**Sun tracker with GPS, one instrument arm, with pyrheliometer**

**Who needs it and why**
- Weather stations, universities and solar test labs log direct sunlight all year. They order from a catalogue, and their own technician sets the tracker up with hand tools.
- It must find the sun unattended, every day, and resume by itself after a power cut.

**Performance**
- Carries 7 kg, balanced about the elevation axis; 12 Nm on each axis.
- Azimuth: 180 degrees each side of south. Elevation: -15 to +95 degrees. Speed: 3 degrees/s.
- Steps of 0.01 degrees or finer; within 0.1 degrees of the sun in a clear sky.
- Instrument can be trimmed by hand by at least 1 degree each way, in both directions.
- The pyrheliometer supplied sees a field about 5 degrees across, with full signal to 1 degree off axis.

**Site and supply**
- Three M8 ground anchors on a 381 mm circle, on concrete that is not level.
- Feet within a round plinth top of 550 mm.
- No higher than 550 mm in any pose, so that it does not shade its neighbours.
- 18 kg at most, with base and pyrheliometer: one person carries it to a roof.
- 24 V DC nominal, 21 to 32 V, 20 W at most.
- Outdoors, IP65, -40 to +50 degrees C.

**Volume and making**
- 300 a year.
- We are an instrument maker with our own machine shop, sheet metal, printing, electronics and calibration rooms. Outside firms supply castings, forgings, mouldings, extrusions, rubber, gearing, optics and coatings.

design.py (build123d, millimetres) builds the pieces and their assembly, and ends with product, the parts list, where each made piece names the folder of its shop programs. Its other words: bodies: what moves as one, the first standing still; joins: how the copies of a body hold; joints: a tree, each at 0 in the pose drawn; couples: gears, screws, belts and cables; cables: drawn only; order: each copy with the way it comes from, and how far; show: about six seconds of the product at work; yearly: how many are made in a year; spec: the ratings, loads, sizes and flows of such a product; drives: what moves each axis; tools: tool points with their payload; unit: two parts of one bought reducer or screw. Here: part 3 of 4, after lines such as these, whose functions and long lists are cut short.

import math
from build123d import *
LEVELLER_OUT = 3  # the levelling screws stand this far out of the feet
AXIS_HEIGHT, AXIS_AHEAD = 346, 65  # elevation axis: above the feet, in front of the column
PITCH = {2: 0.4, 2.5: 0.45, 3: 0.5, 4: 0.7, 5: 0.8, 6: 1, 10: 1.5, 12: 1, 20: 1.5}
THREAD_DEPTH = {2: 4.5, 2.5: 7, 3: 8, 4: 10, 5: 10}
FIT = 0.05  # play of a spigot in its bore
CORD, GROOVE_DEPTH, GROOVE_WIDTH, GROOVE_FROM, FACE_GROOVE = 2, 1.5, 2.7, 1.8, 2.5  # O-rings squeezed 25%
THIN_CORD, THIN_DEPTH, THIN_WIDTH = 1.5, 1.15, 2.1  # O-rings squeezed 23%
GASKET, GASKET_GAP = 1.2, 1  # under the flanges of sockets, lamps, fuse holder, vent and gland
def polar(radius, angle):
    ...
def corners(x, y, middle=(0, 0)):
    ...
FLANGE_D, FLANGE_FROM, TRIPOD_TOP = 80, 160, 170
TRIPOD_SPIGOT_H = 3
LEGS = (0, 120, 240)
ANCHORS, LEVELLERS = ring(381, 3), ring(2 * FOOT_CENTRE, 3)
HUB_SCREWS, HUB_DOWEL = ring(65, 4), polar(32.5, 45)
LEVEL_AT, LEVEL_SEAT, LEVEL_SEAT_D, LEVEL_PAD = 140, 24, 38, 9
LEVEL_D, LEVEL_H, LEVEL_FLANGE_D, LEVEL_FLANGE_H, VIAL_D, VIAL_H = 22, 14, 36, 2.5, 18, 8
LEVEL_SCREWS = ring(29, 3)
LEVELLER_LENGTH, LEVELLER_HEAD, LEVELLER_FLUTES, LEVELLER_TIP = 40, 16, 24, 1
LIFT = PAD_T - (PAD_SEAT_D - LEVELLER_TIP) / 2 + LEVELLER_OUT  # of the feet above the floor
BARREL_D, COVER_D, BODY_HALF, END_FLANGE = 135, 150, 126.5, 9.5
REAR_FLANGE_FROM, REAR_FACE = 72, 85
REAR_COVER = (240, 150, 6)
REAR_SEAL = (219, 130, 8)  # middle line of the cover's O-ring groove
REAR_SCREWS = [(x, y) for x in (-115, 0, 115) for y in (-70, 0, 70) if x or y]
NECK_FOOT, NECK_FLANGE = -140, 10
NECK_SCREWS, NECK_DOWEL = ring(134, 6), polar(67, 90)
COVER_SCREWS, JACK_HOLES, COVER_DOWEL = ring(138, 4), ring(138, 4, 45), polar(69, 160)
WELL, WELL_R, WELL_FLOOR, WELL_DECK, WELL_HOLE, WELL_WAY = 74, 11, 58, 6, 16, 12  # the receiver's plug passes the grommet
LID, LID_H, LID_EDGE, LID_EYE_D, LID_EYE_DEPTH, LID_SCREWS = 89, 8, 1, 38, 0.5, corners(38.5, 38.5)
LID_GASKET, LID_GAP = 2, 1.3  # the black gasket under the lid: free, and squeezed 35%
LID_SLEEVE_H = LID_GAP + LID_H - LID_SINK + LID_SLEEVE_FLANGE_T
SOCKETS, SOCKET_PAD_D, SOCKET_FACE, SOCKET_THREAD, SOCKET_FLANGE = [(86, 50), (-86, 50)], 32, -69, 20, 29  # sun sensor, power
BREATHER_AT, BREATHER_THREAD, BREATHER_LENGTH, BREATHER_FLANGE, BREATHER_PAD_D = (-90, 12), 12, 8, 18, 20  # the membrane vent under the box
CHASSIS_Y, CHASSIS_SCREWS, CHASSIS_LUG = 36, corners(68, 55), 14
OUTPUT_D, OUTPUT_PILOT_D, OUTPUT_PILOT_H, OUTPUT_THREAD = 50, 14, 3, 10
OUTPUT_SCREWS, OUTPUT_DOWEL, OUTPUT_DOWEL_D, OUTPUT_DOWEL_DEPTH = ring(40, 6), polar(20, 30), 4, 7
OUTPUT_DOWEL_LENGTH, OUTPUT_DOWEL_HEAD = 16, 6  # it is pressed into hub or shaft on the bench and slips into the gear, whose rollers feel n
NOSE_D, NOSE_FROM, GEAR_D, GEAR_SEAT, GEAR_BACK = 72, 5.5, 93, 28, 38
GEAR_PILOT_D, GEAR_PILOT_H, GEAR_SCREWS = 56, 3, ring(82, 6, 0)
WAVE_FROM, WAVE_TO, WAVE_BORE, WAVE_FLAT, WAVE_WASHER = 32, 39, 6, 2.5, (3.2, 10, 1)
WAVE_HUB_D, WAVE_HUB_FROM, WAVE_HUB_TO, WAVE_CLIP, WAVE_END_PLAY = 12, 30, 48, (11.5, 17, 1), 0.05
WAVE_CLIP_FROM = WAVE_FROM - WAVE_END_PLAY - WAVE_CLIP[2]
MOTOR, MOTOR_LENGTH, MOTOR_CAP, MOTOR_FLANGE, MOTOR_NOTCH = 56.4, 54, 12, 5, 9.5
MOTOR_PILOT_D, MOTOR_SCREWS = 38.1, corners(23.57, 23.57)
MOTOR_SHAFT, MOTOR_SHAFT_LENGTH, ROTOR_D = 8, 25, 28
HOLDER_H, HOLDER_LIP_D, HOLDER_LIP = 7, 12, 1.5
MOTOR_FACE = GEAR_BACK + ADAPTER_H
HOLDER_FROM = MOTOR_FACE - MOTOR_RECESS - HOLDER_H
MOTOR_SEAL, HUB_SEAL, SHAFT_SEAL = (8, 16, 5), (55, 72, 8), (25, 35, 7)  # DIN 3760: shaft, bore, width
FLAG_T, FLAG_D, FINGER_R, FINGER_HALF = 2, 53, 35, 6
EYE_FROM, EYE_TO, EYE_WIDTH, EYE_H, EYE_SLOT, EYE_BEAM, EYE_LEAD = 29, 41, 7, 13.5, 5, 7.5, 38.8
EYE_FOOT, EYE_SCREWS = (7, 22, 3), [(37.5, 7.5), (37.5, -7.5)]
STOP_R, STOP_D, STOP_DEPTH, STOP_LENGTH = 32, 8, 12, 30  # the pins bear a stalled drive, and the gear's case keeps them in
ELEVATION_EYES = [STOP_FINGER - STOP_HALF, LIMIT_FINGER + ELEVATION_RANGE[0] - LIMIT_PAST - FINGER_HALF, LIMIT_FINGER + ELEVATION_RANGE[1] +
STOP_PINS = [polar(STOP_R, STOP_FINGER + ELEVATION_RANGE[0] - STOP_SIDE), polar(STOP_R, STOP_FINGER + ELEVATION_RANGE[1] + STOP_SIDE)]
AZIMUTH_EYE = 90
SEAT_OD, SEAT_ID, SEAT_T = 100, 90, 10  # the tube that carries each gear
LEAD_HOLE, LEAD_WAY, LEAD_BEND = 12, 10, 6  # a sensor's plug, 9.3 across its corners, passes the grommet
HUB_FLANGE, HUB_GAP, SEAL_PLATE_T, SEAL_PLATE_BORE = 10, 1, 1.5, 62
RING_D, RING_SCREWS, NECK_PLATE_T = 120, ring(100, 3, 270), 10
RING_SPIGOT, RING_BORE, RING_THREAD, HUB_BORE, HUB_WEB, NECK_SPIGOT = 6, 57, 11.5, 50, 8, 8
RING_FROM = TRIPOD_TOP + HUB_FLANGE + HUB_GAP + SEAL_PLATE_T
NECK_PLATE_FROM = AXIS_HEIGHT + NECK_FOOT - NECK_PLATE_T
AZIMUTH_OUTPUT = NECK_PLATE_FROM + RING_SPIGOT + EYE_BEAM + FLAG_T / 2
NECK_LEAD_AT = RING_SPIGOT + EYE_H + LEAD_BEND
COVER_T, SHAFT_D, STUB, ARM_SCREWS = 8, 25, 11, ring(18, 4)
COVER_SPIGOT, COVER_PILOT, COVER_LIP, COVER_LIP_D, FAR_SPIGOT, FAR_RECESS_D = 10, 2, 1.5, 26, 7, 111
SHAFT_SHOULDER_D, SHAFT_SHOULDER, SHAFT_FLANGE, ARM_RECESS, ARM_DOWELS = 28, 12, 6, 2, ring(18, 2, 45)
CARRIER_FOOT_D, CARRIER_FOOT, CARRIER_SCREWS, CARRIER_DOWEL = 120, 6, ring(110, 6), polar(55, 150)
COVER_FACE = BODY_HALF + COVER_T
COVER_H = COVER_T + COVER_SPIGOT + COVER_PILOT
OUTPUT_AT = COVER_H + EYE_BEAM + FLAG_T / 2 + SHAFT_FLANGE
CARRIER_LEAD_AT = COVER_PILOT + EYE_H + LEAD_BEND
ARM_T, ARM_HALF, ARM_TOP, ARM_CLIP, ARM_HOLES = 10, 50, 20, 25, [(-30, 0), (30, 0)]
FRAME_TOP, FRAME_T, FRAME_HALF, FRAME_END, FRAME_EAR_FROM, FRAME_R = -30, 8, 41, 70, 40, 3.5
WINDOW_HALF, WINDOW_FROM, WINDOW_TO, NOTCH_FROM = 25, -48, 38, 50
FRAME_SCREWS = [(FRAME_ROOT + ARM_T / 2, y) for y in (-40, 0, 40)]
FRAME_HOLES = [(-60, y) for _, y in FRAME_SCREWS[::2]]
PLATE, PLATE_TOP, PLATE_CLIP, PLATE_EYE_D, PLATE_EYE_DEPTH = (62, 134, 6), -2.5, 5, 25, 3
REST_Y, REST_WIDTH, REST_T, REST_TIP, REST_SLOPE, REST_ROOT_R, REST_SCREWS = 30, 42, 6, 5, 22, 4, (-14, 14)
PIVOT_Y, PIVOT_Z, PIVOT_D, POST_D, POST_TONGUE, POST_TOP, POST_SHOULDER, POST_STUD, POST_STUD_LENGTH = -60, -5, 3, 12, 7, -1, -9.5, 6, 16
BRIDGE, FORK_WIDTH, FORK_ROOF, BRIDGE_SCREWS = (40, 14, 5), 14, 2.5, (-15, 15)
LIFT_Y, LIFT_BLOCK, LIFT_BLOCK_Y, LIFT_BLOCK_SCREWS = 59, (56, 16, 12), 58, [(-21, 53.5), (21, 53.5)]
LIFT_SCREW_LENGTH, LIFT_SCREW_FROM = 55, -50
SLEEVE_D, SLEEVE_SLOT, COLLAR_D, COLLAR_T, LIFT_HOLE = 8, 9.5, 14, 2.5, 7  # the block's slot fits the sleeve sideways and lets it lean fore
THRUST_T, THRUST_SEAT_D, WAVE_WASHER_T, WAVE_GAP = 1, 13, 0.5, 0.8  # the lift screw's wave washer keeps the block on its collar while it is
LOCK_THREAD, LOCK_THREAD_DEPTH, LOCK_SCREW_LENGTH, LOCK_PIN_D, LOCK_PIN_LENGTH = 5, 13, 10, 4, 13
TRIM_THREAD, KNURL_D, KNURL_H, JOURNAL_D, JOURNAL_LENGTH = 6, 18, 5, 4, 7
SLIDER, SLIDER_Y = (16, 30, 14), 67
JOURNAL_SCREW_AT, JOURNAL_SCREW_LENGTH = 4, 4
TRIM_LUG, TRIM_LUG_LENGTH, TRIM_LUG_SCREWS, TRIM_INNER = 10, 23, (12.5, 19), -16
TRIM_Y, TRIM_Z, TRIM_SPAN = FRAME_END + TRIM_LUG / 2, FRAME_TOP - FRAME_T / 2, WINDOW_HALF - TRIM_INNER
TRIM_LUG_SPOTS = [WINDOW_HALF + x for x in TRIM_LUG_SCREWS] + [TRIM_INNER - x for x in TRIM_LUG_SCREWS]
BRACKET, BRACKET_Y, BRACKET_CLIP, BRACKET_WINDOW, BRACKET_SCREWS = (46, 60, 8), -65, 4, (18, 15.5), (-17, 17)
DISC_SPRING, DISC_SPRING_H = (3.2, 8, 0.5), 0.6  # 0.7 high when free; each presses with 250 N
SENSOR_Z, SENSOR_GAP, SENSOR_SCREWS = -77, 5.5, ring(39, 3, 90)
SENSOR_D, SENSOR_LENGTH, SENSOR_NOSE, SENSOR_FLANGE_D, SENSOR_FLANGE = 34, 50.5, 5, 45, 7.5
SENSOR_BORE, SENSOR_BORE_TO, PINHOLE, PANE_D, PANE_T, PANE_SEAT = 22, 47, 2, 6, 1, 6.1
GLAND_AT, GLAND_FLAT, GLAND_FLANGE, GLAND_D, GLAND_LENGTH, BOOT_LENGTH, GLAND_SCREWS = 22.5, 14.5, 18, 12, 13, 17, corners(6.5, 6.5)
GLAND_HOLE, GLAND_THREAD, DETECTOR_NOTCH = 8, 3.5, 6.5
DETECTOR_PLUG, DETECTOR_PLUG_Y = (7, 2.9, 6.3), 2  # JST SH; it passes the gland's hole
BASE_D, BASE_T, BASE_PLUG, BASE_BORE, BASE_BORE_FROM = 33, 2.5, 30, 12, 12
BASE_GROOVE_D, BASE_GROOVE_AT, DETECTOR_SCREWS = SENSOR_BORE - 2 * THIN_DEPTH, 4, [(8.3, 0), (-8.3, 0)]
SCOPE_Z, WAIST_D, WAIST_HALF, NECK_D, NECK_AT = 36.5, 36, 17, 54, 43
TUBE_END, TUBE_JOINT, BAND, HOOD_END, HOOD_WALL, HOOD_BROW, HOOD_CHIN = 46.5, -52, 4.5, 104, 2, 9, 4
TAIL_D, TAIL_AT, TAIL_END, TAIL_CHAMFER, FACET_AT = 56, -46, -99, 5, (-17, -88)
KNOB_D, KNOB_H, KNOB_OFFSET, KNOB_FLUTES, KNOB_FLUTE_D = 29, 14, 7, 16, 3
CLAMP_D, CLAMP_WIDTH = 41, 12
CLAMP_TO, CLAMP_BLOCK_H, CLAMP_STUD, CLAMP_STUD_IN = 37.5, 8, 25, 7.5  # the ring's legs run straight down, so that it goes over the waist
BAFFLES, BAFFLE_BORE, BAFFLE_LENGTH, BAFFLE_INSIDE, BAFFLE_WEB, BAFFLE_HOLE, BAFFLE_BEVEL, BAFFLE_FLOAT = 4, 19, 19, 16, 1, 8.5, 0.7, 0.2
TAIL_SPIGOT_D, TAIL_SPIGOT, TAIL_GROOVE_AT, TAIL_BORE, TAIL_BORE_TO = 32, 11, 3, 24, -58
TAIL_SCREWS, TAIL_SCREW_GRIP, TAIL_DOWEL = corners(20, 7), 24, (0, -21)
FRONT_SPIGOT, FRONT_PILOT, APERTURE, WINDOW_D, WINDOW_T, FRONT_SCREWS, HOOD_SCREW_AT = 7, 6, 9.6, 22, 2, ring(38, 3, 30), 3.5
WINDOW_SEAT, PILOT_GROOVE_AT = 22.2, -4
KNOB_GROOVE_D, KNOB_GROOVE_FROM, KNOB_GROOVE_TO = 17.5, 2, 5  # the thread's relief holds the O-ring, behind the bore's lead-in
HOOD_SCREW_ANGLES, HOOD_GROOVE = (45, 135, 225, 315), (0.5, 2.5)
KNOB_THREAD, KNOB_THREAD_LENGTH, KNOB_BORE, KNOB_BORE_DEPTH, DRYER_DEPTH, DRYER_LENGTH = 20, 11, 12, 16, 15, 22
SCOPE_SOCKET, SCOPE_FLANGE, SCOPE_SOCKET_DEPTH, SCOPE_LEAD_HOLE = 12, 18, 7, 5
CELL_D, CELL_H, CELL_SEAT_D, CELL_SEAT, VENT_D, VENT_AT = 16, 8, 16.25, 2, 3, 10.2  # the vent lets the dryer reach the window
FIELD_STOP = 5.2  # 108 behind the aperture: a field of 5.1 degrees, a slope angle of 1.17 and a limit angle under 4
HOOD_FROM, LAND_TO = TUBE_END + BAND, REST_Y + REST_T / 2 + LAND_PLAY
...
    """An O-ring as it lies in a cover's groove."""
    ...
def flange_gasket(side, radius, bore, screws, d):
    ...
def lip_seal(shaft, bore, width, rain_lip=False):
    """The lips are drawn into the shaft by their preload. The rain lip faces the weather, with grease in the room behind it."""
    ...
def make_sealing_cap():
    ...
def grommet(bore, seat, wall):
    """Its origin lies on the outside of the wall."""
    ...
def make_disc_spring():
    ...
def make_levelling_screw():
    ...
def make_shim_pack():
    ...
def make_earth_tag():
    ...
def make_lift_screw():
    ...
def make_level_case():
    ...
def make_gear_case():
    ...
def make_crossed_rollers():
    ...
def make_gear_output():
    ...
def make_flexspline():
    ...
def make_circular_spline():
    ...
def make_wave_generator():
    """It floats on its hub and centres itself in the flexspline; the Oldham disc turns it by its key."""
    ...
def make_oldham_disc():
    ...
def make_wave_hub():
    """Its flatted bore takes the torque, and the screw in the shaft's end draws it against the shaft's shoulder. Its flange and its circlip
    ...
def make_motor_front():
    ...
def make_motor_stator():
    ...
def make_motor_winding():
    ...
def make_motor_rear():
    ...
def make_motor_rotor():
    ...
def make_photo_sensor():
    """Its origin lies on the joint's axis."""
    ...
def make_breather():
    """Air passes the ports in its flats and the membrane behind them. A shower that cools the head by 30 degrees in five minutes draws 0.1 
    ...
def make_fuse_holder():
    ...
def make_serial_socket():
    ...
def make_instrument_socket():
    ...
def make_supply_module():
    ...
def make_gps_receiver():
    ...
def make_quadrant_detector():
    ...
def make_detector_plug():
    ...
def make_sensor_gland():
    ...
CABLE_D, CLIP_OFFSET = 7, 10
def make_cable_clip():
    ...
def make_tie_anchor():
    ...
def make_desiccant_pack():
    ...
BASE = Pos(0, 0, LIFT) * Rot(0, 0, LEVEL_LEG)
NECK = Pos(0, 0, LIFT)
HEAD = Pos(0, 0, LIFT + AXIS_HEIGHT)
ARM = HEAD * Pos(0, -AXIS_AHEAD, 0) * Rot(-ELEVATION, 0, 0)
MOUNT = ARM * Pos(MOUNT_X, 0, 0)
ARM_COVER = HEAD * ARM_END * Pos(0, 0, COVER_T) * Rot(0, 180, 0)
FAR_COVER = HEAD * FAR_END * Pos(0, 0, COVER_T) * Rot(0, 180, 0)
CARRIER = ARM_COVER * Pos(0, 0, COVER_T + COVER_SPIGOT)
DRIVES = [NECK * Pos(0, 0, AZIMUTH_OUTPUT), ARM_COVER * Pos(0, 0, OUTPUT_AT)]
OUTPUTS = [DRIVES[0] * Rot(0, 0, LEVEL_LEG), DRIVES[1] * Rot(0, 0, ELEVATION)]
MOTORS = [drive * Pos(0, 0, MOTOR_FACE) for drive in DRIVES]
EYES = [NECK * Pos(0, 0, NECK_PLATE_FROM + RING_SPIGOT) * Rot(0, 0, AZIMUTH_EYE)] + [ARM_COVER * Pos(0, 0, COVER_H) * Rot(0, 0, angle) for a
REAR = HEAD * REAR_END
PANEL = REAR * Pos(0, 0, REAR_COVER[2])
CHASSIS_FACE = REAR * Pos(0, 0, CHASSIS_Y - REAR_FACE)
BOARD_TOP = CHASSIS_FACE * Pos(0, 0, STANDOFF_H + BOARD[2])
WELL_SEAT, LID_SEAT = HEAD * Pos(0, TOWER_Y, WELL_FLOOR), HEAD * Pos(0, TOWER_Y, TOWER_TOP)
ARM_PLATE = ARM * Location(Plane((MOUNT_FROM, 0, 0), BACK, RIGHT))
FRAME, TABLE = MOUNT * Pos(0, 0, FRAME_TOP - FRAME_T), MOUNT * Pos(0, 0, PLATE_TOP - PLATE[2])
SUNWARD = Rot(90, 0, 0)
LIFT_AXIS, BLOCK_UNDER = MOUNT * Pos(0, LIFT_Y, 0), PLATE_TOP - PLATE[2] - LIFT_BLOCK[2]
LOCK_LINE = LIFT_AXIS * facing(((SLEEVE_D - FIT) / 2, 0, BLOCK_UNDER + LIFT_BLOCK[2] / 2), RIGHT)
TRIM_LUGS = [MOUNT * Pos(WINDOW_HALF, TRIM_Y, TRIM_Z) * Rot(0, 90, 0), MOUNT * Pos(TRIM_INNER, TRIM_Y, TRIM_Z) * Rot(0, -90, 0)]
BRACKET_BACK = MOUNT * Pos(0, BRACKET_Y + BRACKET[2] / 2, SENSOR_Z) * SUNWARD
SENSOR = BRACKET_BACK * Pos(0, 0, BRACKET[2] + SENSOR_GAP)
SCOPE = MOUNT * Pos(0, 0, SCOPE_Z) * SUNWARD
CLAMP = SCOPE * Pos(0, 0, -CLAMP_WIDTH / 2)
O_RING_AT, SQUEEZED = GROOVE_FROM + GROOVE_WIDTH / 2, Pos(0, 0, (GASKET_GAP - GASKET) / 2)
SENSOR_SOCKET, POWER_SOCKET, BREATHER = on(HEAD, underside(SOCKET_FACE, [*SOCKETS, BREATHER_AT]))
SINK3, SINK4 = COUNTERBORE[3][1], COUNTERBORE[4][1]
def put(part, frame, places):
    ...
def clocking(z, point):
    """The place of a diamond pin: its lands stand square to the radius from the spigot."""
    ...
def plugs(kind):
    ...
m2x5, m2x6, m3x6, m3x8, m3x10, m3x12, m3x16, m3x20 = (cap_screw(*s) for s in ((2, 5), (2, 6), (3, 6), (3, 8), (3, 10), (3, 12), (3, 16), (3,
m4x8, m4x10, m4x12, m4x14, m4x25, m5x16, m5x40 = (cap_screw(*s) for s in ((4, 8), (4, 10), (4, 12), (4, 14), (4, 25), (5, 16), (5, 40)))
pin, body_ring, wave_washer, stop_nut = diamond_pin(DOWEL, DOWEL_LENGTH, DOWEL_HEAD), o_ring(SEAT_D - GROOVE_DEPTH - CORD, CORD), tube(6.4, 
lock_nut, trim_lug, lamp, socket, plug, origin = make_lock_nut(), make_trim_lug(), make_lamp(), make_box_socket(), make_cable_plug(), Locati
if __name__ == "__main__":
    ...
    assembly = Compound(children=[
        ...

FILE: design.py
        *put(make_levelling_screw(), BASE, top(LEVELLER_LENGTH - LEVELLER_OUT, LEVELLERS)),  # Levelling screw
        *put(make_foot_pad(), BASE, top(-LIFT, LEVELLERS)),  # Foot pad
        *put(make_shim_pack(), BASE, [Rot(0, 0, angle) * Pos(*ANCHORS[0], -LIFT) for angle in LEGS]),  # Shim pack
        BASE * Pos(LEVEL_AT, 0, LEVEL_SEAT) * make_level_case(),  # Level case-1
        BASE * Pos(LEVEL_AT, 0, LEVEL_SEAT + LEVEL_H - VIAL_H) * round_part((0, 0), (VIAL_D, 0), (VIAL_D, VIAL_H - 0.5), (0, VIAL_H - 0.5)),  # Level vial-1
        *put(cap_screw(2.5, 8), BASE * Pos(LEVEL_AT, 0), top(LEVEL_SEAT + LEVEL_FLANGE_H, LEVEL_SCREWS)),  # Level screw
        BASE * Pos(0, 0, TRIPOD_TOP) * make_azimuth_hub(),  # Azimuth hub-1
        BASE * Pos(0, 0, TRIPOD_TOP + TRIPOD_SPIGOT_H + 1) * make_sealing_cap(),  # Sealing cap-1
        *put(cap_screw(6, 18), BASE, underside(FLANGE_FROM, HUB_SCREWS)),  # Tripod screw
        BASE * clocking(TRIPOD_TOP, HUB_DOWEL) * pin,  # Dowel-1
        OUTPUTS[0] * Pos(0, 0, -FLAG_T) * make_azimuth_flag(),  # Azimuth flag-1
        *put(m5x16, OUTPUTS[0], underside(-FLAG_T - HUB_WEB, OUTPUT_SCREWS)),  # Output screw
        *put(m5x16, OUTPUTS[1], underside(-FLAG_T - SHAFT_FLANGE, OUTPUT_SCREWS)),  # Output screw
        *put(diamond_pin(OUTPUT_DOWEL_D, OUTPUT_DOWEL_LENGTH, OUTPUT_DOWEL_HEAD), origin, [output * clocking(0, OUTPUT_DOWEL) for output in OUTPUTS]),  # Output dowel

        *put(make_gear_case(), origin, DRIVES),  # Gear case
        *put(make_crossed_rollers(), origin, DRIVES),  # Crossed rollers
        *put(make_circular_spline(), origin, DRIVES),  # Circular spline
        *put(make_gear_output(), origin, OUTPUTS),  # Gear output
        *put(make_flexspline(), origin, OUTPUTS),  # Flexspline
        *put(make_wave_generator(), origin, DRIVES),  # Wave generator
        *put(make_oldham_disc(), origin, DRIVES),  # Oldham disc
        *put(make_wave_hub(), origin, DRIVES),  # Wave hub
        *put(tube(*WAVE_CLIP, WAVE_CLIP_FROM), origin, DRIVES),  # Wave circlip
        *put(tube(*WAVE_WASHER), origin, [drive * underside(WAVE_HUB_FROM)[0] for drive in DRIVES]),  # Shaft washer
        *put(m3x10, origin, [drive * underside(WAVE_HUB_FROM - WAVE_WASHER[2])[0] for drive in DRIVES]),  # Wave screw
        *put(make_motor_adapter(), origin, [drive * Pos(0, 0, GEAR_BACK) for drive in DRIVES]),  # Motor adapter
        *put(make_seal_holder(), origin, [drive * Pos(0, 0, HOLDER_FROM) for drive in DRIVES]),  # Seal holder
        *put(lip_seal(*MOTOR_SEAL), origin, [drive * underside(HOLDER_FROM + HOLDER_LIP + MOTOR_SEAL[2])[0] for drive in DRIVES]),  # Motor seal
        *put(m5x40, origin, [place for motor in MOTORS for place in on(motor, top(0, GEAR_SCREWS))]),  # Gear screw
        *put(make_motor_front(), origin, MOTORS),  # Motor front
        *put(make_motor_stator(), origin, MOTORS),  # Motor stator
        *put(make_motor_winding(), origin, MOTORS),  # Motor winding
        *put(make_motor_rear(), origin, MOTORS),  # Motor rear
        *put(make_motor_rotor(), origin, MOTORS),  # Motor rotor
        *put(m4x12, origin, [place for motor in MOTORS for place in on(motor, top(MOTOR_FLANGE, MOTOR_SCREWS))]),  # Motor screw
        *put(make_photo_sensor(), origin, EYES),  # Photo sensor
        *put(m3x10, origin, [place for eye in EYES for place in on(eye, top(EYE_FOOT[2], EYE_SCREWS))]),  # Photo sensor screw
        *put(grommet(LEAD_WAY, LEAD_HOLE, (SEAT_OD - SEAT_ID) / 2), origin, [NECK * radial(SEAT_OD, AZIMUTH_EYE, NECK_PLATE_FROM + NECK_LEAD_AT)] + [CARRIER * radial(SEAT_OD, angle, CARRIER_LEAD_AT) for angle in ELEVATION_EYES]),  # Grommet

        HEAD * make_housing(),  # Housing-1
        NECK * Pos(0, 0, NECK_PLATE_FROM) * make_neck_plate(),  # Neck plate-1
        *put(m4x12, NECK, underside(NECK_PLATE_FROM + SINK4, NECK_SCREWS)),  # Neck screw
        HEAD * clocking(NECK_FOOT, NECK_DOWEL) * pin,  # Dowel-2
        NECK * Pos(0, 0, RING_FROM) * make_neck_ring(),  # Neck ring-1
        NECK * Pos(0, 0, NECK_PLATE_FROM + O_RING_AT) * o_ring(SEAT_ID - GROOVE_DEPTH - CORD, CORD),  # Ring O-ring-1
        NECK * Pos(0, 0, RING_FROM) * lip_seal(*HUB_SEAL, rain_lip=True),  # Hub seal-1
        NECK * Pos(0, 0, RING_FROM - SEAL_PLATE_T) * make_seal_plate(),  # Seal plate-1
        *put(m4x25, NECK, underside(RING_FROM - SEAL_PLATE_T, RING_SCREWS)),  # Ring screw
        *put(body_ring, origin, [HEAD * Pos(0, 0, NECK_FOOT + O_RING_AT), ARM_COVER * Pos(0, 0, COVER_T + O_RING_AT), FAR_COVER * Pos(0, 0, COVER_T + O_RING_AT)]),  # Body O-ring

        ARM_COVER * make_arm_cover(),  # Arm cover-1
        FAR_COVER * make_far_cover(),  # Far cover-1
        *put(m4x10, origin, on(ARM_COVER, underside(SINK4, COVER_SCREWS)) + on(FAR_COVER, underside(SINK4, COVER_SCREWS))),  # Cover screw
        ARM_COVER * clocking(COVER_T, COVER_DOWEL) * pin,  # Dowel-3
        ARM_COVER * Pos(0, 0, COVER_LIP) * lip_seal(*SHAFT_SEAL, rain_lip=True),  # Shaft seal-1
        *put(dowel(STOP_D, STOP_LENGTH), ARM_COVER, top(COVER_H - STOP_DEPTH, STOP_PINS)),  # Stop pin
        CARRIER * make_drive_carrier(),  # Drive carrier-1
        *put(m4x14, CARRIER, top(CARRIER_FOOT, CARRIER_SCREWS)),  # Carrier screw
        CARRIER * clocking(0, CARRIER_DOWEL) * pin,  # Dowel-4
        OUTPUTS[1] * make_elevation_shaft(),  # Elevation shaft-1
        OUTPUTS[1] * Pos(0, 0, -SHAFT_FLANGE - FLAG_T) * make_elevation_flag(),  # Elevation flag-1

        SENSOR_SOCKET * socket,  # Sensor socket-1
        SENSOR_SOCKET * plug,  # Sensor plug-1
        POWER_SOCKET * socket,  # Power socket-1
        POWER_SOCKET * plug,  # Power plug-1
        *put(tube(SOCKET_THREAD, SOCKET_FLANGE, GASKET), origin, [SENSOR_SOCKET * SQUEEZED, POWER_SOCKET * SQUEEZED]),  # Socket gasket
        BREATHER * make_breather(),  # Membrane vent-1
        BREATHER * SQUEEZED * tube(BREATHER_THREAD, BREATHER_FLANGE, GASKET),  # Vent gasket-1
        HEAD * underside(-BARREL_D / 2, [(96, 14)])[0] * make_tie_anchor(),  # Tie anchor-1
        WELL_SEAT * grommet(WELL_WAY, WELL_HOLE, WELL_DECK),  # Deck grommet-1
        *put(tube(3.2, 6, SPACER_H), WELL_SEAT, top(0, RECEIVER_SCREWS)),  # Receiver spacer
        WELL_SEAT * Pos(0, 0, SPACER_H) * make_gps_receiver(),  # GPS receiver-1
        *put(m3x16, WELL_SEAT, top(SPACER_H + BOARD[2], RECEIVER_SCREWS)),  # Receiver screw
        LID_SEAT * Pos(0, 0, (LID_GAP - LID_GASKET) / 2) * make_lid_gasket(),  # Lid gasket-1
        LID_SEAT * Pos(0, 0, LID_GAP) * make_gps_lid(),  # GPS lid-1
        *put(make_lid_sleeve(), LID_SEAT, top(0, LID_SCREWS)),  # Lid sleeve
        *put(m3x12, LID_SEAT, top(LID_SLEEVE_H, LID_SCREWS)),  # Lid screw
        CHASSIS_FACE * make_chassis_plate(),  # Chassis plate-1
        *put(m4x10, CHASSIS_FACE, top(CHASSIS[2], CHASSIS_SCREWS)),  # Chassis screw
        *put(tube(3, CLINCH_D, STANDOFF_H), CHASSIS_FACE, top(0, BOARD_SCREWS)),  # Standoff
        *put(round_part((3, -0.9), (CLINCH_D, -0.9), (CLINCH_D, 0), (6.3, 0), (6.3, 1.5), (3, 1.5)), CHASSIS_FACE, top(CHASSIS[2], SUPPLY_SCREWS + [EARTH_SCREW])),  # Clinch nut
        CHASSIS_FACE * make_supply_module(),  # Supply module-1
        *put(m3x6, CHASSIS_FACE, underside(-1.5, SUPPLY_SCREWS)),  # Supply screw
        CHASSIS_FACE * Pos(*EARTH_SCREW) * make_earth_tag(),  # Earth tag-1
        CHASSIS_FACE * underside(-TAG_T, [EARTH_SCREW])[0] * m3x6,  # Earth screw-1
        CHASSIS_FACE * Pos(0, 0, STANDOFF_H) * make_control_board(),  # Control board-1
        *put(m3x6, BOARD_TOP, top(0, BOARD_SCREWS)),  # Board screw
        *plugs("Supply plug"),  # Supply plug
        *plugs("Serial plug"),  # Serial plug
        *plugs("GPS plug"),  # GPS plug
        *plugs("Two-way plug"),  # Two-way plug
        *plugs("Three-way plug"),  # Three-way plug
        *plugs("Four-way plug"),  # Four-way plug
        *plugs("Five-way plug"),  # Five-way plug
        REAR * Pos(0, 0, GROOVE_DEPTH / 2) * laid_o_ring(*REAR_SEAL),  # Rear O-ring-1
        REAR * make_rear_cover(),  # Rear cover-1
        *put(m4x12, PANEL, top(0, REAR_SCREWS)),  # Rear screw
        PANEL * Pos(*LAMPS[0]) * lamp,  # Green lamp-1
        PANEL * Pos(*LAMPS[1]) * lamp,  # Red lamp-1
        *put(tube(LAMP_D, LAMP_FLANGE, GASKET), PANEL * SQUEEZED, top(0, LAMPS)),  # Lamp gasket
        *put(hex_nut(LAMP_D, 10, 2.5), PANEL, underside(-REAR_COVER[2], LAMPS)),  # Lamp nut
        PANEL * Pos(*FUSE_AT) * make_fuse_holder(),  # Fuse holder-1
        PANEL * Pos(*FUSE_AT) * SQUEEZED * tube(FUSE_D, FUSE_FLANGE, GASKET),  # Fuse gasket-1
        PANEL * underside(-REAR_COVER[2], [FUSE_AT])[0] * hex_nut(FUSE_D, 15, 3),  # Fuse nut-1
        PANEL * Pos(*SERIAL_AT) * make_serial_socket(),  # Serial socket-1
        PANEL * Pos(*SERIAL_AT) * SQUEEZED * flange_gasket(SERIAL_FLANGE, 1, SERIAL_D, SERIAL_HOLES, 3),  # Serial gasket-1
        *put(m3x8, PANEL, top(3, SERIAL_SCREWS)),  # Serial screw
        REAR * Pos(-10, 0) * make_desiccant_pack(),  # Desiccant pack-1

        ARM_PLATE * make_arm_plate(),  # Arm plate-1
        *put(m4x12, ARM_PLATE, top(ARM_T - SINK4, ARM_SCREWS)),  # Arm screw
        *put(pin, ARM_PLATE, [clocking(ARM_RECESS, at) for at in ARM_DOWELS]),  # Arm dowel
        FRAME * make_mount_frame(),  # Mount frame-1
        *put(m4x12, FRAME, underside(SINK4, FRAME_SCREWS)),  # Frame screw
        *put(make_cable_clip(), FRAME, top(FRAME_T, FRAME_HOLES)),  # Cable clip
        *put(m4x8, FRAME, top(FRAME_T + 2, FRAME_HOLES)),  # Clip screw
        TABLE * make_instrument_plate(),  # Instrument plate-1
        *put(make_v_rest(), MOUNT, [Pos(0, y + REST_T / 2, PLATE_TOP) * SUNWARD for y in (-REST_Y, REST_Y)]),  # V-rest
        *put(m3x10, TABLE, underside(SINK3, corners(REST_SCREWS[1], REST_Y))),  # Rest screw
        MOUNT * Pos(0, PIVOT_Y, FRAME_TOP) * make_pivot_post(),  # Pivot post-1
        MOUNT * Pos(0, PIVOT_Y + BRIDGE[1] / 2, PLATE_TOP) * SUNWARD * make_pivot_bridge(),  # Pivot bridge-1
        MOUNT * facing((-FORK_WIDTH / 2, PIVOT_Y, PIVOT_Z), RIGHT) * dowel(PIVOT_D, FORK_WIDTH),  # Pivot pin-1
        *put(m3x6, MOUNT, top(PLATE_TOP + BRIDGE[2] - SINK3, [(x, PIVOT_Y) for x in BRIDGE_SCREWS])),  # Bridge screw
        *put(wave_washer, origin, on(FRAME, underside(0, [(0, PIVOT_Y)])) + on(MOUNT, top(PLATE_TOP, [(0, LIFT_Y)]))),  # Wave washer
        *put(stop_nut, origin, on(FRAME, underside(-WAVE_WASHER_T, [(0, PIVOT_Y)])) + on(MOUNT, top(PLATE_TOP + WAVE_GAP, [(0, LIFT_Y)]))),  # Stop nut
        TABLE * Pos(0, LIFT_BLOCK_Y, -LIFT_BLOCK[2]) * make_lift_block(),  # Lift block-1
        *put(m3x16, TABLE, underside(-LIFT_BLOCK[2], LIFT_BLOCK_SCREWS)),  # Block screw
        MOUNT * underside(LIFT_SCREW_FROM, [(0, LIFT_Y)])[0] * make_lift_screw(),  # Lift screw-1
        LIFT_AXIS * Pos(0, 0, BLOCK_UNDER - THRUST_T - COLLAR_T) * make_collar_nut(),  # Collar nut-1
        LIFT_AXIS * Pos(0, 0, BLOCK_UNDER - THRUST_T) * tube(8.2, COLLAR_D, THRUST_T),  # Collar washer-1
        LIFT_AXIS * Pos(0, 0, PLATE_TOP - THRUST_T) * tube(6.2, 12, THRUST_T),  # Thrust washer-1
        LOCK_LINE * dowel(LOCK_PIN_D, LOCK_PIN_LENGTH),  # Lock pin-1
        LOCK_LINE * Pos(0, 0, LOCK_PIN_LENGTH + LOCK_SCREW_LENGTH) * set_screw(LOCK_THREAD, LOCK_SCREW_LENGTH),  # Lock screw-1
        MOUNT * Pos(0, SLIDER_Y, TRIM_Z) * make_trim_slider(),  # Trim slider-1
        MOUNT * facing((WINDOW_HALF - FIT / 2, TRIM_Y, TRIM_Z), LEFT) * make_side_screw(),  # Side screw-1
        *put(lock_nut, MOUNT, [facing((SLIDER[0] / 2, TRIM_Y, TRIM_Z), RIGHT), facing((0, LIFT_Y, TRIM_Z - SLIDER[2] / 2), DOWN)]),  # Lock nut
        *put(trim_lug, origin, TRIM_LUGS),  # Trim lug
        *put(set_screw(3, JOURNAL_SCREW_LENGTH), origin, [lug * facing((0, (JOURNAL_D - FIT) / 2 + JOURNAL_SCREW_LENGTH, JOURNAL_SCREW_AT), BACK) for lug in TRIM_LUGS]),  # Journal screw
        *put(m3x16, MOUNT, [facing((x, FRAME_END + TRIM_LUG, TRIM_Z), BACK) for x in TRIM_LUG_SPOTS]),  # Lug screw

        BRACKET_BACK * make_sensor_bracket(),  # Sensor bracket-1
        *put(m4x12, FRAME, top(FRAME_T - SINK4, [(x, BRACKET_Y) for x in BRACKET_SCREWS])),  # Bracket screw
        SENSOR * make_sensor_case(),  # Sensor case-1
        SENSOR * make_sensor_base(),  # Sensor base-1
        SENSOR * Pos(0, 0, BASE_GROOVE_AT + THIN_WIDTH / 2) * o_ring(19, THIN_CORD),  # Sensor O-ring-1
        SENSOR * Pos(0, 0, BASE_PLUG) * make_quadrant_detector(),  # Quadrant detector-1
        SENSOR * Pos(0, DETECTOR_PLUG_Y, BASE_PLUG) * make_detector_plug(),  # Detector plug-1
        *put(m2x5, SENSOR, top(BASE_PLUG + BOARD[2], DETECTOR_SCREWS)),  # Detector screw
        SENSOR * Pos(0, 0, SENSOR_LENGTH - PANE_T) * tube(0, PANE_D, PANE_T),  # Sensor pane-1
        *put(make_disc_spring(), BRACKET_BACK, underside(0, SENSOR_SCREWS)),  # Disc spring
        *put(m3x20, BRACKET_BACK, underside(-DISC_SPRING_H, SENSOR_SCREWS)),  # Aiming screw
        SENSOR * GLAND_SEAT * make_sensor_gland(),  # Sensor gland-1
        SENSOR * GLAND_SEAT * SQUEEZED * flange_gasket(GLAND_FLANGE + 1, 1, GLAND_HOLE, GLAND_SCREWS, 2),  # Gland gasket-1
        SENSOR * GLAND_SEAT * Pos(0, 0, GLAND_LENGTH) * round_part((0, 0), (10.5, 0), (10, BOOT_LENGTH - 4), (CABLE_D + 0.5, BOOT_LENGTH), (0, BOOT_LENGTH)),  # Cable boot-1
        *put(m2x6, SENSOR * GLAND_SEAT, top(3, GLAND_SCREWS)),  # Gland screw

        SCOPE * make_front_tube(),  # Front tube-1
        *put(make_baffle(), SCOPE, [Pos(0, 0, BAFFLE_FLOOR + k * BAFFLE_LENGTH) for k in range(BAFFLES)]),  # Baffle
        SCOPE * make_detector_body(),  # Detector body-1
        SCOPE * Pos(0, 0, TUBE_JOINT + TAIL_GROOVE_AT + THIN_WIDTH / 2) * o_ring(29, THIN_CORD),  # Tube O-ring-1
        SCOPE * clocking(TUBE_JOINT, TAIL_DOWEL) * pin,  # Tail dowel-1
        *put(cap_screw(3, 30), SCOPE, underside(TUBE_JOINT - TAIL_SCREW_GRIP, TAIL_SCREWS)),  # Tail screw
        SCOPE * Pos(0, 0, TAIL_BORE_TO - CELL_SEAT) * round_part((0, 0), (CELL_D, 0), (CELL_D, CELL_H), (FIELD_STOP, CELL_H), (FIELD_STOP, CELL_H - 1), (0, CELL_H - 1)),  # Thermopile-1
        SCOPE * Pos(0, 0, TUBE_END + PILOT_GROOVE_AT + THIN_WIDTH / 2) * o_ring(17, THIN_CORD),  # Window O-ring-1
        SCOPE * Pos(0, 0, TUBE_END) * make_window_ring(),  # Window ring-1
        SCOPE * Pos(0, 0, HOOD_FROM + FRONT_SPIGOT - WINDOW_T) * tube(0, WINDOW_D, WINDOW_T),  # Window-1
        *put(cap_screw(3, 14), SCOPE, top(HOOD_FROM + FRONT_SPIGOT - SINK3, FRONT_SCREWS)),  # Window screw
        SCOPE * Pos(0, 0, HOOD_FROM) * make_hood(),  # Hood-1
        *put(set_screw(2, 3), SCOPE, [radial(NECK_D - FIT + 2 * (3 - HOOD_WALL - HOOD_GROOVE[0]), angle, HOOD_FROM + HOOD_SCREW_AT) for angle in HOOD_SCREW_ANGLES]),  # Hood screw
        SCOPE * Pos(0, KNOB_OFFSET, TAIL_END) * make_desiccant_knob(),  # Desiccant knob-1
        SCOPE * Pos(0, KNOB_OFFSET, TAIL_END + (KNOB_GROOVE_FROM + KNOB_GROOVE_TO) / 2) * o_ring(17, CORD),  # Knob O-ring-1
        SCOPE * Pos(0, KNOB_OFFSET, TAIL_END + KNOB_THREAD_LENGTH - KNOB_BORE_DEPTH) * tube(0, KNOB_BORE - 0.2, DRYER_LENGTH),  # Dryer canister-1
        SCOPE * FACET * make_instrument_socket(),  # Instrument socket-1

        SCOPE * FACET * SQUEEZED * tube(SCOPE_SOCKET, SCOPE_FLANGE, GASKET),  # Instrument gasket-1
        CLAMP * make_clamp_ring(),  # Clamp ring-1
        CLAMP * make_clamp_block(),  # Clamp block-1
        *put(m3x8, CLAMP, clamp_screws(CLAMP_D)),  # Clamp screw
        MOUNT * Pos(0, 0, SCOPE_Z - CLAMP_TO + CLAMP_STUD_IN) * round_part((0, 0), (4, 0), (4, -CLAMP_STUD, 0.5), (0, -CLAMP_STUD)),  # Clamp stud-1
        TABLE * Rot(180, 0, 0) * round_part((4, 0), (8, 0), (8, 5.2), (16, 5.2), (16, 9.2), (4, 9.2)),  # Clamp nut-1
    ])


def some(name, count, first=1):
    return [f"{name}-{first + k}" for k in range(count)]


def spot(frame, *point):
    return [round(v, 3) for v in (frame * Pos(*point)).position]


def way(frame, direction):
    return [round(v, 6) for v in (frame * Pos(direction)).position - frame.position]


def step(copies, frame=None, direction=UP, travel=30):
    copies = [copies] if isinstance(copies, str) else copies
    return {"put": copies} if frame is None else {"put": copies, "from": way(frame, direction), "travel": travel}


def group(name, *steps):
    return {"group": name, "steps": list(steps)}


def copies_of(steps):
    return [name for s in steps for name in (copies_of(s["steps"]) if "group" in s else s["put"]) if not name.startswith("@")]


GEAR_PARTS = ("Gear case", "Crossed rollers", "Circular spline", "Gear output", "Flexspline")
WAVE_PARTS = ("Wave generator", "Oldham disc", "Wave hub", "Wave circlip")
MOTOR_PARTS = ("Motor front", "Motor stator", "Motor winding", "Motor rear", "Motor rotor")
HEADERS = [copy for kind in PLUG_KINDS for copy in some(kind, sum(name == kind for name, _, _ in BOARD_PLUGS.values()))]


def drive_steps(n):
    """The wave generator is fixed on its motor in the open, and they enter the gear together; n is 1 for azimuth and 2 for elevation."""
    frame = DRIVES[n - 1]
    return [
        step([f"{part}-{n}" for part in GEAR_PARTS], frame, UP, 40),
        group(f"motor {n}", step(f"Motor adapter-{n}"), step(f"Seal holder-{n}", frame, DOWN), step(f"Motor seal-{n}", frame),
              step([f"{part}-{n}" for part in MOTOR_PARTS], frame, UP, 40), step(some("Motor screw", 4, 4 * n - 3), frame, UP, 65),
              step([f"{part}-{n}" for part in WAVE_PARTS], frame, DOWN), step(f"Shaft washer-{n}", frame, DOWN), step(f"Wave screw-{n}", frame, DOWN)),
        step(f"@motor {n}", frame), step(some("Gear screw", 6, 6 * n - 5), frame, UP, 95),
    ]


LEVEL_STEPS = [step("Tripod-1"), step(some("Levelling screw", 3), BASE, UP, 45), step(["Level case-1", "Level vial-1"], BASE), step(some("Level screw", 3), BASE)]
HEAD_STEPS = [
    group("azimuth drive",
          group("neck plate", step("Neck plate-1"), step("Grommet-1", NECK, BACK, 10), step("Body O-ring-1", NECK, UP, 40), *drive_steps(1), step("Dowel-2", NECK, UP, 10)),
          group("neck ring", step("Neck ring-1"), step("Hub seal-1", NECK, DOWN), step("Ring O-ring-1", NECK), step("Photo sensor-1", NECK), step(some("Photo sensor screw", 2), NECK)),
          step("Azimuth hub-1"), step("Output dowel-1", NECK), step("Seal plate-1", NECK, UP, 40), step("@neck ring", NECK, UP, 40), step("Azimuth flag-1", NECK),
          step("@neck plate", NECK, UP, 40), step(some("Output screw", 6), NECK, DOWN, 55), step(some("Ring screw", 3), NECK, DOWN, 40), step("Sealing cap-1", NECK, DOWN)),
    group("elevation drive", step("Drive carrier-1"), *[step(f"Grommet-{k + 2}", CARRIER, (*polar(1, angle), 0), 10) for k, angle in enumerate(ELEVATION_EYES)],
          *drive_steps(2), group("shaft", step("Elevation shaft-1"), step(some("Arm dowel", 2), CARRIER, DOWN), step("Output dowel-2", CARRIER)), step("@shaft", CARRIER, DOWN, 30),
          step("Elevation flag-1", CARRIER, DOWN, 55), step(some("Output screw", 6, 7), CARRIER, DOWN, 60),
          group("arm cover", step("Arm cover-1"), step("Shaft seal-1", CARRIER), step("Body O-ring-2", CARRIER),
                step(some("Stop pin", 2) + ["Dowel-3", "Dowel-4"], CARRIER), step(some("Photo sensor", 3, 2), CARRIER), step(some("Photo sensor screw", 6, 3), CARRIER)),
          step("@arm cover", CARRIER, DOWN, 50), step(some("Carrier screw", 6), CARRIER, UP, 80)),
    step("Housing-1"), step(some("Socket gasket", 2) + ["Vent gasket-1"], HEAD, DOWN), step(["Sensor socket-1", "Power socket-1", "Membrane vent-1", "Tie anchor-1"], HEAD, DOWN),
    step("@azimuth drive", HEAD, DOWN, 125), step(some("Neck screw", 6), HEAD, DOWN),
    step("@elevation drive", HEAD, RIGHT, 145), step(some("Cover screw", 4), HEAD, RIGHT),
    step("Deck grommet-1", HEAD), step(some("Receiver spacer", 4), HEAD), step("GPS receiver-1", HEAD), step(some("Receiver screw", 4), HEAD),
    group("lid", step("GPS lid-1"), step(some("Lid sleeve", 4), HEAD), step("Lid gasket-1", HEAD, DOWN)), step("@lid", HEAD), step(some("Lid screw", 4), HEAD),
    group("board", step("Control board-1"), step(HEADERS, REAR)),
    group("chassis", step("Chassis plate-1"), step(some("Standoff", 4), REAR, DOWN), step(some("Clinch nut", 3), REAR), step(["Supply module-1", "Earth tag-1"], REAR, DOWN),
          step(some("Supply screw", 2) + ["Earth screw-1"], REAR, DOWN), step("@board", REAR), step(some("Board screw", 4), REAR)),
    step("@chassis", REAR, UP, 80), step(some("Chassis screw", 4), REAR, UP, 65),
    group("far cover", step("Far cover-1"), step("Body O-ring-3", FAR_COVER)), step("@far cover", HEAD, LEFT), step(some("Cover screw", 4, 5), HEAD, LEFT),
    group("rear cover", step("Rear cover-1"), step(["Serial gasket-1", "Fuse gasket-1", *some("Lamp gasket", 2)], REAR),
          step(["Green lamp-1", "Red lamp-1", "Fuse holder-1", "Serial socket-1"], REAR, UP, 40), step(some("Serial screw", 4), REAR),
          step(some("Lamp nut", 2) + ["Fuse nut-1", "Desiccant pack-1", "Rear O-ring-1"], REAR, DOWN, 35)),
    step("@rear cover", REAR, UP, 35), step(some("Rear screw", 8), REAR),
]
PLUG_STEP = step(["Sensor plug-1", "Power plug-1"], HEAD, DOWN, 12)
ARM_STEPS = [
    step("Arm plate-1", ARM, RIGHT), step(some("Arm screw", 4), ARM, RIGHT),
    group("sun sensor", step("Sensor base-1"), step("Sensor O-ring-1", SENSOR), group("detector", step("Quadrant detector-1"), step("Detector plug-1", SENSOR, DOWN)),
          step("@detector", SENSOR), step(some("Detector screw", 2), SENSOR), step("Sensor case-1", SENSOR, UP, 40),
          step("Sensor pane-1", SENSOR), step(["Gland gasket-1", "Sensor gland-1", "Cable boot-1"], ARM, DOWN), step(some("Gland screw", 4), ARM, DOWN, 40)),
    group("frame", step("Mount frame-1"), step(some("Cable clip", 2), ARM), step(some("Clip screw", 2), ARM), step("Sensor bracket-1", ARM, DOWN), step(some("Bracket screw", 2), ARM),
          step("@sun sensor", ARM, FRONT), step(some("Disc spring", 3), ARM, BACK), step(some("Aiming screw", 3), ARM, BACK),
          group("trim", step("Side screw-1"), step("Lock nut-1", ARM, LEFT, 40), step("Trim slider-1", ARM, LEFT, 35), step("Trim lug-1", ARM, RIGHT), step("Trim lug-2", ARM, LEFT), step(some("Journal screw", 2), ARM, BACK),
                group("lift screw", step("Lift screw-1"), step("Lock nut-2", ARM, UP, 55)), step("@lift screw", ARM, DOWN, 50), step("Collar nut-1", ARM, UP, 35), step("Collar washer-1", ARM, UP, 35)),
          step("@trim", ARM, BACK), step(some("Lug screw", 4), ARM, BACK)),
    step("@frame", ARM, DOWN, 10), step(some("Frame screw", 3), ARM, DOWN),
    group("pivot", step("Pivot bridge-1"), step("Pivot post-1", ARM, DOWN), step("Pivot pin-1", ARM, RIGHT)),
    group("pyrheliometer", step("Detector body-1"), step(["Thermopile-1", "Tube O-ring-1", "Tail dowel-1"], SCOPE), step("Instrument gasket-1", SCOPE * FACET), step("Instrument socket-1", SCOPE * FACET),
          group("dryer", step("Desiccant knob-1"), step(["Knob O-ring-1", "Dryer canister-1"], SCOPE)), step("@dryer", SCOPE, DOWN),
          group("front tube", step("Front tube-1"), *[step(name, SCOPE, UP, 90) for name in some("Baffle", BAFFLES)],
                group("window ring", step("Window ring-1"), step("Window O-ring-1", SCOPE, DOWN)), step("@window ring", SCOPE), step(some("Window screw", 3), SCOPE),
                step("Window-1", SCOPE), step("Hood-1", SCOPE), *[step(f"Hood screw-{k + 1}", SCOPE, (*polar(1, angle), 0), 6) for k, angle in enumerate(HOOD_SCREW_ANGLES)]),
          step("@front tube", SCOPE), step(some("Tail screw", 4), SCOPE, DOWN, 60),
          step("Clamp ring-1", ARM, UP, 60), step("Clamp block-1", ARM, DOWN), step("Clamp screw-1", ARM, RIGHT), step("Clamp screw-2", ARM, LEFT), step("Clamp stud-1", ARM, DOWN)),
    group("instrument plate", step("Instrument plate-1"), step(some("V-rest", 2), ARM), step(some("Rest screw", 4), ARM, DOWN), step("@pivot", ARM, FRONT), step(some("Bridge screw", 2), ARM),
          step("Lift block-1", ARM, DOWN), step(some("Block screw", 2), ARM, DOWN)),
    step("@instrument plate", ARM), step("Thrust washer-1", ARM), step("Wave washer-2", ARM), step("Stop nut-2", ARM), step("Lock pin-1", ARM, RIGHT), step("Lock screw-1", ARM, RIGHT),
    *[{"put": [name], "path": [way(ARM, (0, 0, -drop)), way(ARM, (0, 25, 0))]} for name, drop in (("Wave washer-1", 8.2), ("Stop nut-1", 7.7))],
    step("@pyrheliometer", ARM, UP, 45), step("Clamp nut-1", ARM, DOWN),
]
SITE_STEPS = [step(some("Foot pad", 3)), step("@tracker", BASE), *[step(f"Shim pack-{k + 1}", BASE, (*polar(1, angle - 90), 0), 40) for k, angle in enumerate(LEGS)]]
ROTORS = [[f"{part}-{n}" for part in ("Motor rotor", *WAVE_PARTS, "Shaft washer", "Wave screw")] for n in (1, 2)]
HUB = ["Azimuth hub-1", "Sealing cap-1", "Azimuth flag-1", "Gear output-1", "Flexspline-1", "Output dowel-1", *some("Output screw", 6)]
SHAFT = ["Elevation shaft-1", "Elevation flag-1", "Gear output-2", "Flexspline-2", "Output dowel-2", *some("Arm dowel", 2), *some("Output screw", 6, 7)]


def lead(d, finish, *turns, body="head", frame=HEAD):
    """A cable that runs straight between its turning points and bends round each at 3.2 diameters."""
    points = [Vector(p) for p in turns]
    runs = [(b - a).normalized() for a, b in zip(points, points[1:])]
    through = [(points[0], runs[0])]
    for point, before, after in zip(points[1:], runs, runs[1:]):
        reach = 3.2 * d * math.tan(math.radians(before.get_angle(after)) / 2)
        if (point - before * reach - through[-1][0]).length > 1:
            through.append((point - before * reach, before))
        through.append((point + after * reach, after))
    if (points[-1] - through[-1][0]).length < 1:
        through.pop()
    return {"d": d, "finish": finish, "through": [[body, spot(frame, *p), way(frame, run)] for p, run in [*through, (points[-1], runs[-1])]]}


BOARD_Y, LOOP_Y, LOOP_OVER, GAP_Z = CHASSIS_Y + STANDOFF_H + BOARD[2], 71, 11, 55
SOCKET_TOP, PANEL_Y, SUPPLY_Y, TAG_Y = SOCKET_FACE + 13, REAR_FACE + REAR_COVER[2], CHASSIS_Y - SUPPLY[2] / 2, CHASSIS_Y - TAG_BARREL / 2
SLACK_Y = -25  # the leads of the rear cover and the supply loop forward to here or further, so that cover and chassis come out 150 mm
EYE_TOP = COVER_FACE - COVER_H - EYE_H
EYE_RUN, AZIMUTH_TAIL = EYE_TOP - LEAD_BEND - 0.4, AZIMUTH_OUTPUT + MOTOR_FACE + MOTOR_LENGTH - MOTOR_CAP / 2 - AXIS_HEIGHT
ELEVATION_TAIL, NECK_RUN = COVER_FACE - OUTPUT_AT - MOTOR_FACE - MOTOR_LENGTH + MOTOR_CAP / 2, NECK_PLATE_FROM + NECK_LEAD_AT + 0.4 - AXIS_HEIGHT


def into(plug):
    """The last two turning points of a lead that ends on the control board."""
    kind, (u, v), _ = BOARD_PLUGS[plug]
    mouth = BOARD_Y + PLUG_SERIES[PLUG_KINDS[kind][0]][-1]
    return (-u, max(LOOP_Y, mouth + LOOP_OVER), v), (-u, mouth, v)


def through_gap(plug):
    """Over or under the chassis plate, and into the plug."""
    x, y, z = into(plug)[0]
    return (x, y, math.copysign(GAP_Z, z)), *into(plug)


def barrel(radius, angle, x=EYE_RUN):
    front, up = polar(radius, angle)
    return x, -AXIS_AHEAD - front, up


def eye_lead(angle, plug, *turns):
    height = BOARD_PLUGS[plug][1][1]
    return lead(2, "grey plastic", barrel(EYE_LEAD, angle, EYE_TOP), barrel(EYE_LEAD, angle), *turns, (EYE_RUN, 15, height), (EYE_RUN, LOOP_Y, height), *into(plug))


def lamp_lead(k, plug):
    u, v = LAMPS[k]
    return lead(2, "grey plastic", (-u, PANEL_Y - 19, v), (-u, SLACK_Y, v), (13 - u, SLACK_Y, v), (13 - u, LOOP_Y, v), *into(plug))


CLIP_X, CLIP_Z, BOOT_END = FRAME_HOLES[0][0] + CLIP_OFFSET, FRAME_TOP + CABLE_D / 2 + 1, SENSOR_Z - GLAND_FLAT - GLAND_LENGTH - BOOT_LENGTH
GLAND_Y = BRACKET_Y - BRACKET[2] / 2 - SENSOR_GAP - GLAND_AT
SENSOR_CABLE = {"d": CABLE_D, "finish": "black rubber", "through": [
    *[["arm", spot(MOUNT, *p), way(MOUNT, Vector(run).normalized())] for p, run in (
        ((0, GLAND_Y, BOOT_END), DOWN), ((0, -95, -168), (0, 0.1, -1)), ((-20, -78, -191), (-0.85, 0.53, 0)), ((-41, -66, -167), (0, -0.1, 1)),
        ((-46, -77, -50), UP), ((CLIP_X, -52, CLIP_Z), BACK), ((CLIP_X, 46, CLIP_Z), BACK))],
    *[["head", spot(HEAD, *p), way(HEAD, Vector(run).normalized())] for p, run in (
        ((124, 3, -125), (-0.5, 0.45, -1)), ((109, 11, -168), (-0.1, 0.1, -1)), ((97, 31, -191), (-0.5, 0.86, 0)), ((SOCKETS[0][0], SOCKETS[0][1], -166), UP), ((*SOCKETS[0], SOCKET_FACE - 60), UP))],
]}


def made(name, material, finish, **more):
    return {name: {"folder": name.lower().replace(" ", "_").replace("-", "_"), "material": material, "finish": finish, **more}}


def bought(names, what, finish="stainless steel", **more):
    return {name: {"bought": what, "finish": finish, **more} for name in names.split(", ")}


def thread(male, d, start, end, pitch=None):
    return {"male": male, "d": d, "pitch": pitch or PITCH[d], "from": list(start), "to": list(end)}


def axial(male, d, start, end, at=(0, 0), pitch=None):
    return thread(male, d, (*at, start), (*at, end), pitch)


def connector(name, poles):
    coupling = (20, 6, 14)
    return {**bought(f"{name} socket", f"sealed circular panel socket IP67, {poles} poles, 5 A, M20 x 1.5", BLACK, grams=20, threads=[axial(True, SOCKET_THREAD, 0, -9), axial(True, *coupling, pitch=1)]),
            **bought(f"{name} plug", f"sealed circular cable plug IP67, keyed, {poles} poles, 5 A", BLACK, grams=25, threads=[axial(False, *coupling, pitch=1)])}


CAST, BAR, SHEET, STAINLESS = "aluminium A356", "aluminium 6061-T6", "aluminium 5052-H32", "stainless steel 303"
WHITE, SILVER, STEEL, BLACK = "white paint", "aluminium", "stainless steel", "black plastic"
GEAR = "strain wave reducer unit size 20, 100:1, 40 Nm, with crossed roller output bearing and Oldham coupling hub, filled with low-temperature grease for -40 C"
STEPPER = "NEMA 23 hybrid stepper motor, 1.8 deg, 0.9 Nm, 1 A a phase, pilot ground true to the shaft within 0.015"
LEVEL, GLAND = "circular bubble level 22 mm, flanged", "flanged cable gland IP67 for 7 mm cable, with gasket and boot"

product = {
    "name": "Single-arm sun tracker",
    "yearly": 300,
    "pieces": {
        **made("Tripod", CAST, WHITE), **made("Housing", CAST, WHITE), **made("Foot pad", "stainless steel 304", STEEL),  # both castings are heat treated to T6
        **made("Azimuth hub", STAINLESS, STEEL), **made("Elevation shaft", STAINLESS, STEEL),
        **made("Azimuth flag", "stainless steel 304", STEEL), **made("Elevation flag", "stainless steel 304", STEEL),
        **made("Neck plate", BAR, WHITE), **made("Neck ring", BAR, WHITE), **made("Seal plate", SHEET, "black paint"),
        **made("Arm cover", BAR, WHITE), **made("Far cover", BAR, WHITE), **made("Drive carrier", BAR, SILVER), **made("Motor adapter", BAR, SILVER), **made("Seal holder", BAR, SILVER),
        **made("Rear cover", SHEET, WHITE), **made("GPS lid", "ASA", "#1767b8 plastic"), **made("Lid sleeve", STAINLESS, STEEL),
        **made("Lid gasket", "foam", "black rubber"),  # the grade is closed-cell silicone sponge
        **made("Chassis plate", SHEET, SILVER), **made("Control board", "FR4", "green plastic"),
        **made("Arm plate", BAR, WHITE), **made("Mount frame", BAR, WHITE), **made("Instrument plate", BAR, WHITE), **made("V-rest", BAR, WHITE),
        **made("Pivot post", STAINLESS, STEEL), **made("Pivot bridge", STAINLESS, STEEL), **made("Lift block", STAINLESS, STEEL), **made("Trim lug", STAINLESS, STEEL),
        **made("Collar nut", STAINLESS, STEEL),
        **made("Trim slider", STAINLESS, STEEL, threads=[thread(False, TRIM_THREAD, (-SLIDER[0] / 2, TRIM_Y - SLIDER_Y, 0), (SLIDER[0] / 2, TRIM_Y - SLIDER_Y, 0))]),
        **made("Side screw", STAINLESS, STEEL, threads=[axial(True, TRIM_THREAD, KNURL_H + 2, TRIM_SPAN)]),
        **made("Lock nut", STAINLESS, STEEL, threads=[axial(False, TRIM_THREAD, 0, KNURL_H)]),
        **made("Sensor bracket", BAR, SILVER), **made("Sensor case", BAR, SILVER), **made("Sensor base", BAR, "black paint"),
        **made("Front tube", BAR, SILVER),
        **made("Detector body", BAR, SILVER, threads=[axial(False, KNOB_THREAD, TAIL_END + KNOB_GROOVE_TO, TAIL_END + DRYER_DEPTH, (0, KNOB_OFFSET))]),
        **made("Window ring", BAR, "#1b74bd paint"), **made("Hood", BAR, SILVER), **made("Baffle", BAR, "black paint"),
        **made("Clamp ring", BAR, SILVER), **made("Clamp block", BAR, SILVER, threads=[thread(False, 4, (0, -CLAMP_TO, CLAMP_WIDTH / 2), (0, CLAMP_BLOCK_H - CLAMP_TO, CLAMP_WIDTH / 2))]),
        **made("Desiccant knob", BAR, SILVER, threads=[axial(True, KNOB_THREAD, KNOB_GROOVE_TO, KNOB_THREAD_LENGTH)]),

        **bought("Gear case", GEAR, "blackened steel", grams=360), **bought("Crossed rollers", GEAR, "steel", grams=20), **bought("Circular spline", GEAR, "steel", grams=240),
        **bought("Gear output", GEAR, "steel", grams=230, threads=[axial(False, 5, 0, OUTPUT_THREAD, at) for at in OUTPUT_SCREWS]), **bought("Flexspline", GEAR, "steel", grams=40),
        **bought("Wave generator", GEAR, "steel", grams=68), **bought("Oldham disc", GEAR, "steel", grams=5), **bought("Wave hub", GEAR, "steel", grams=16),
        **bought("Wave circlip", GEAR, "blackened steel", grams=1),
        **bought("Motor front", STEPPER, SILVER, grams=75), **bought("Motor stator", STEPPER, "blackened steel", grams=320), **bought("Motor winding", STEPPER, "copper", grams=90),
        **bought("Motor rear", STEPPER, SILVER, grams=70), **bought("Motor rotor", STEPPER, "steel", grams=145, threads=[axial(False, 3, -MOTOR_SHAFT_LENGTH, THREAD_DEPTH[3] - MOTOR_SHAFT_LENGTH)]),
        **bought("Photo sensor", "slotted photo sensor 5 V, 5 mm gap, NPN, pre-wired", BLACK, grams=4),
        **bought("Hub seal", "radial shaft seal DIN 3760 AS 55 x 72 x 8, double lip, stainless spring, low-temperature NBR", "black rubber", material="rubber NBR", grams=18),
        **bought("Shaft seal", "radial shaft seal DIN 3760 AS 25 x 35 x 7, double lip, stainless spring, low-temperature NBR", "black rubber", material="rubber NBR", grams=5),
        **bought("Motor seal", "radial shaft seal 8 x 16 x 5, low-temperature NBR", "black rubber", material="rubber NBR", grams=1),
        **bought("Sealing cap", "rubber sealing cap 50 x 7", "black rubber", material="rubber NBR", grams=10), **bought("Grommet", "cable grommet 10 x 12 x 5", "black rubber", material="rubber EPDM"),
        **bought("Body O-ring", "ORING 119.5x2", "black rubber", material="rubber EPDM"), **bought("Ring O-ring", "ORING 86x2", "black rubber", material="rubber EPDM"),
        **bought("Sensor O-ring", "ORING 19x1.5", "black rubber", material="rubber EPDM"), **bought("Tube O-ring", "ORING 29x1.5", "black rubber", material="rubber EPDM"),
        **bought("Window O-ring", "ORING 17x1.5", "black rubber", material="rubber EPDM"), **bought("Knob O-ring", "ORING 17x2", "black rubber", material="rubber EPDM"),
        **bought("Rear O-ring", "O-ring of 2 mm cord, 215 bore, 70 Shore A", "black rubber", material="rubber EPDM"),
        **bought("Membrane vent", "screw-in membrane vent M12 x 1, IP67, 2 litres a minute at 7 kPa", "light grey plastic", grams=2, threads=[axial(True, BREATHER_THREAD, 0, -BREATHER_LENGTH)]),
        **bought("Deck grommet", "cable grommet 12 x 16 x 6", "black rubber", material="rubber EPDM"),
        **bought("Level case", LEVEL, "chrome", material="brass C360", grams=35), **bought("Level vial", LEVEL, "clear", material="glass", grams=3),
        **connector("Sensor", 5), **connector("Power", 3),  # neither plug fits the other's socket
        **bought("Socket gasket", "flat gasket for an M20 panel socket", "black rubber", material="rubber EPDM"),
        **bought("Serial socket", "sealed circular flange socket IP67, 4 poles, with cap", BLACK, grams=25),
        **bought("Serial gasket", "flange gasket for a circular socket, 29 mm square", "black rubber", material="rubber EPDM"),
        **bought("Lamp gasket", "rubber sealing washer 8 x 11 x 1.2", "black rubber", material="rubber EPDM"), **bought("Fuse gasket", "rubber sealing washer 12 x 20 x 1.2", "black rubber", material="rubber EPDM"),
        **bought("Instrument gasket, Vent gasket", "rubber sealing washer 12 x 18 x 1.2", "black rubber", material="rubber EPDM"),
        **bought("Green lamp", "panel LED lamp 8 mm IP67, 2 V 10 mA", "green plastic", grams=3, threads=[axial(True, LAMP_D, 0, -13, pitch=0.75)]),
        **bought("Red lamp", "panel LED lamp 8 mm IP67, 2 V 10 mA", "red plastic", grams=3, threads=[axial(True, LAMP_D, 0, -13, pitch=0.75)]),
        **bought("Lamp nut", "panel nut M8 x 0.75", "chrome", grams=1, threads=[axial(False, LAMP_D, 0, 2.5, pitch=0.75)]),
        **bought("Fuse holder", "sealed panel fuse holder with 5 x 20 fuse, 2 A", "white plastic", grams=10, threads=[axial(True, FUSE_D, 0, -14)]),
        **bought("Fuse nut", "panel nut M12 x 1", "chrome", grams=2, threads=[axial(False, FUSE_D, 0, 3)]),
        **bought("Supply module", "isolated DC-DC converter 18 to 36 V in, 24 V 30 W out, with filter and reverse-polarity protection", SILVER, grams=150),
        **bought("GPS receiver", "GPS receiver module 5 V 0.2 W with 25 mm patch antenna", "green plastic", grams=20),
        **bought("Receiver spacer", "spacer 3.2 x 6 x 10", "brass", material="brass C360"),
        **bought("Supply plug", "JST VH header and plug, 2 ways, 10 A", "white plastic", grams=2),
        **bought("Serial plug", "JST PH header and plug, 3 ways, 2 A", "white plastic", grams=0.5), **bought("GPS plug", "JST PH header and plug, 4 ways, 2 A", "white plastic", grams=0.5),
        **bought("Two-way plug", "JST XH header and plug, 2 ways, 3 A", "white plastic", grams=1), **bought("Three-way plug", "JST XH header and plug, 3 ways, 3 A", "white plastic", grams=1),
        **bought("Four-way plug", "JST XH header and plug, 4 ways, 3 A", "white plastic", grams=1), **bought("Five-way plug", "JST XH header and plug, 5 ways, 3 A", "white plastic", grams=1),
        **bought("Detector plug", "JST SH header and plug, 5 ways, 1 A", "white plastic", grams=0.3), **bought("Earth tag", "crimp ring terminal M3, tinned", "nickel", material="copper", grams=1),
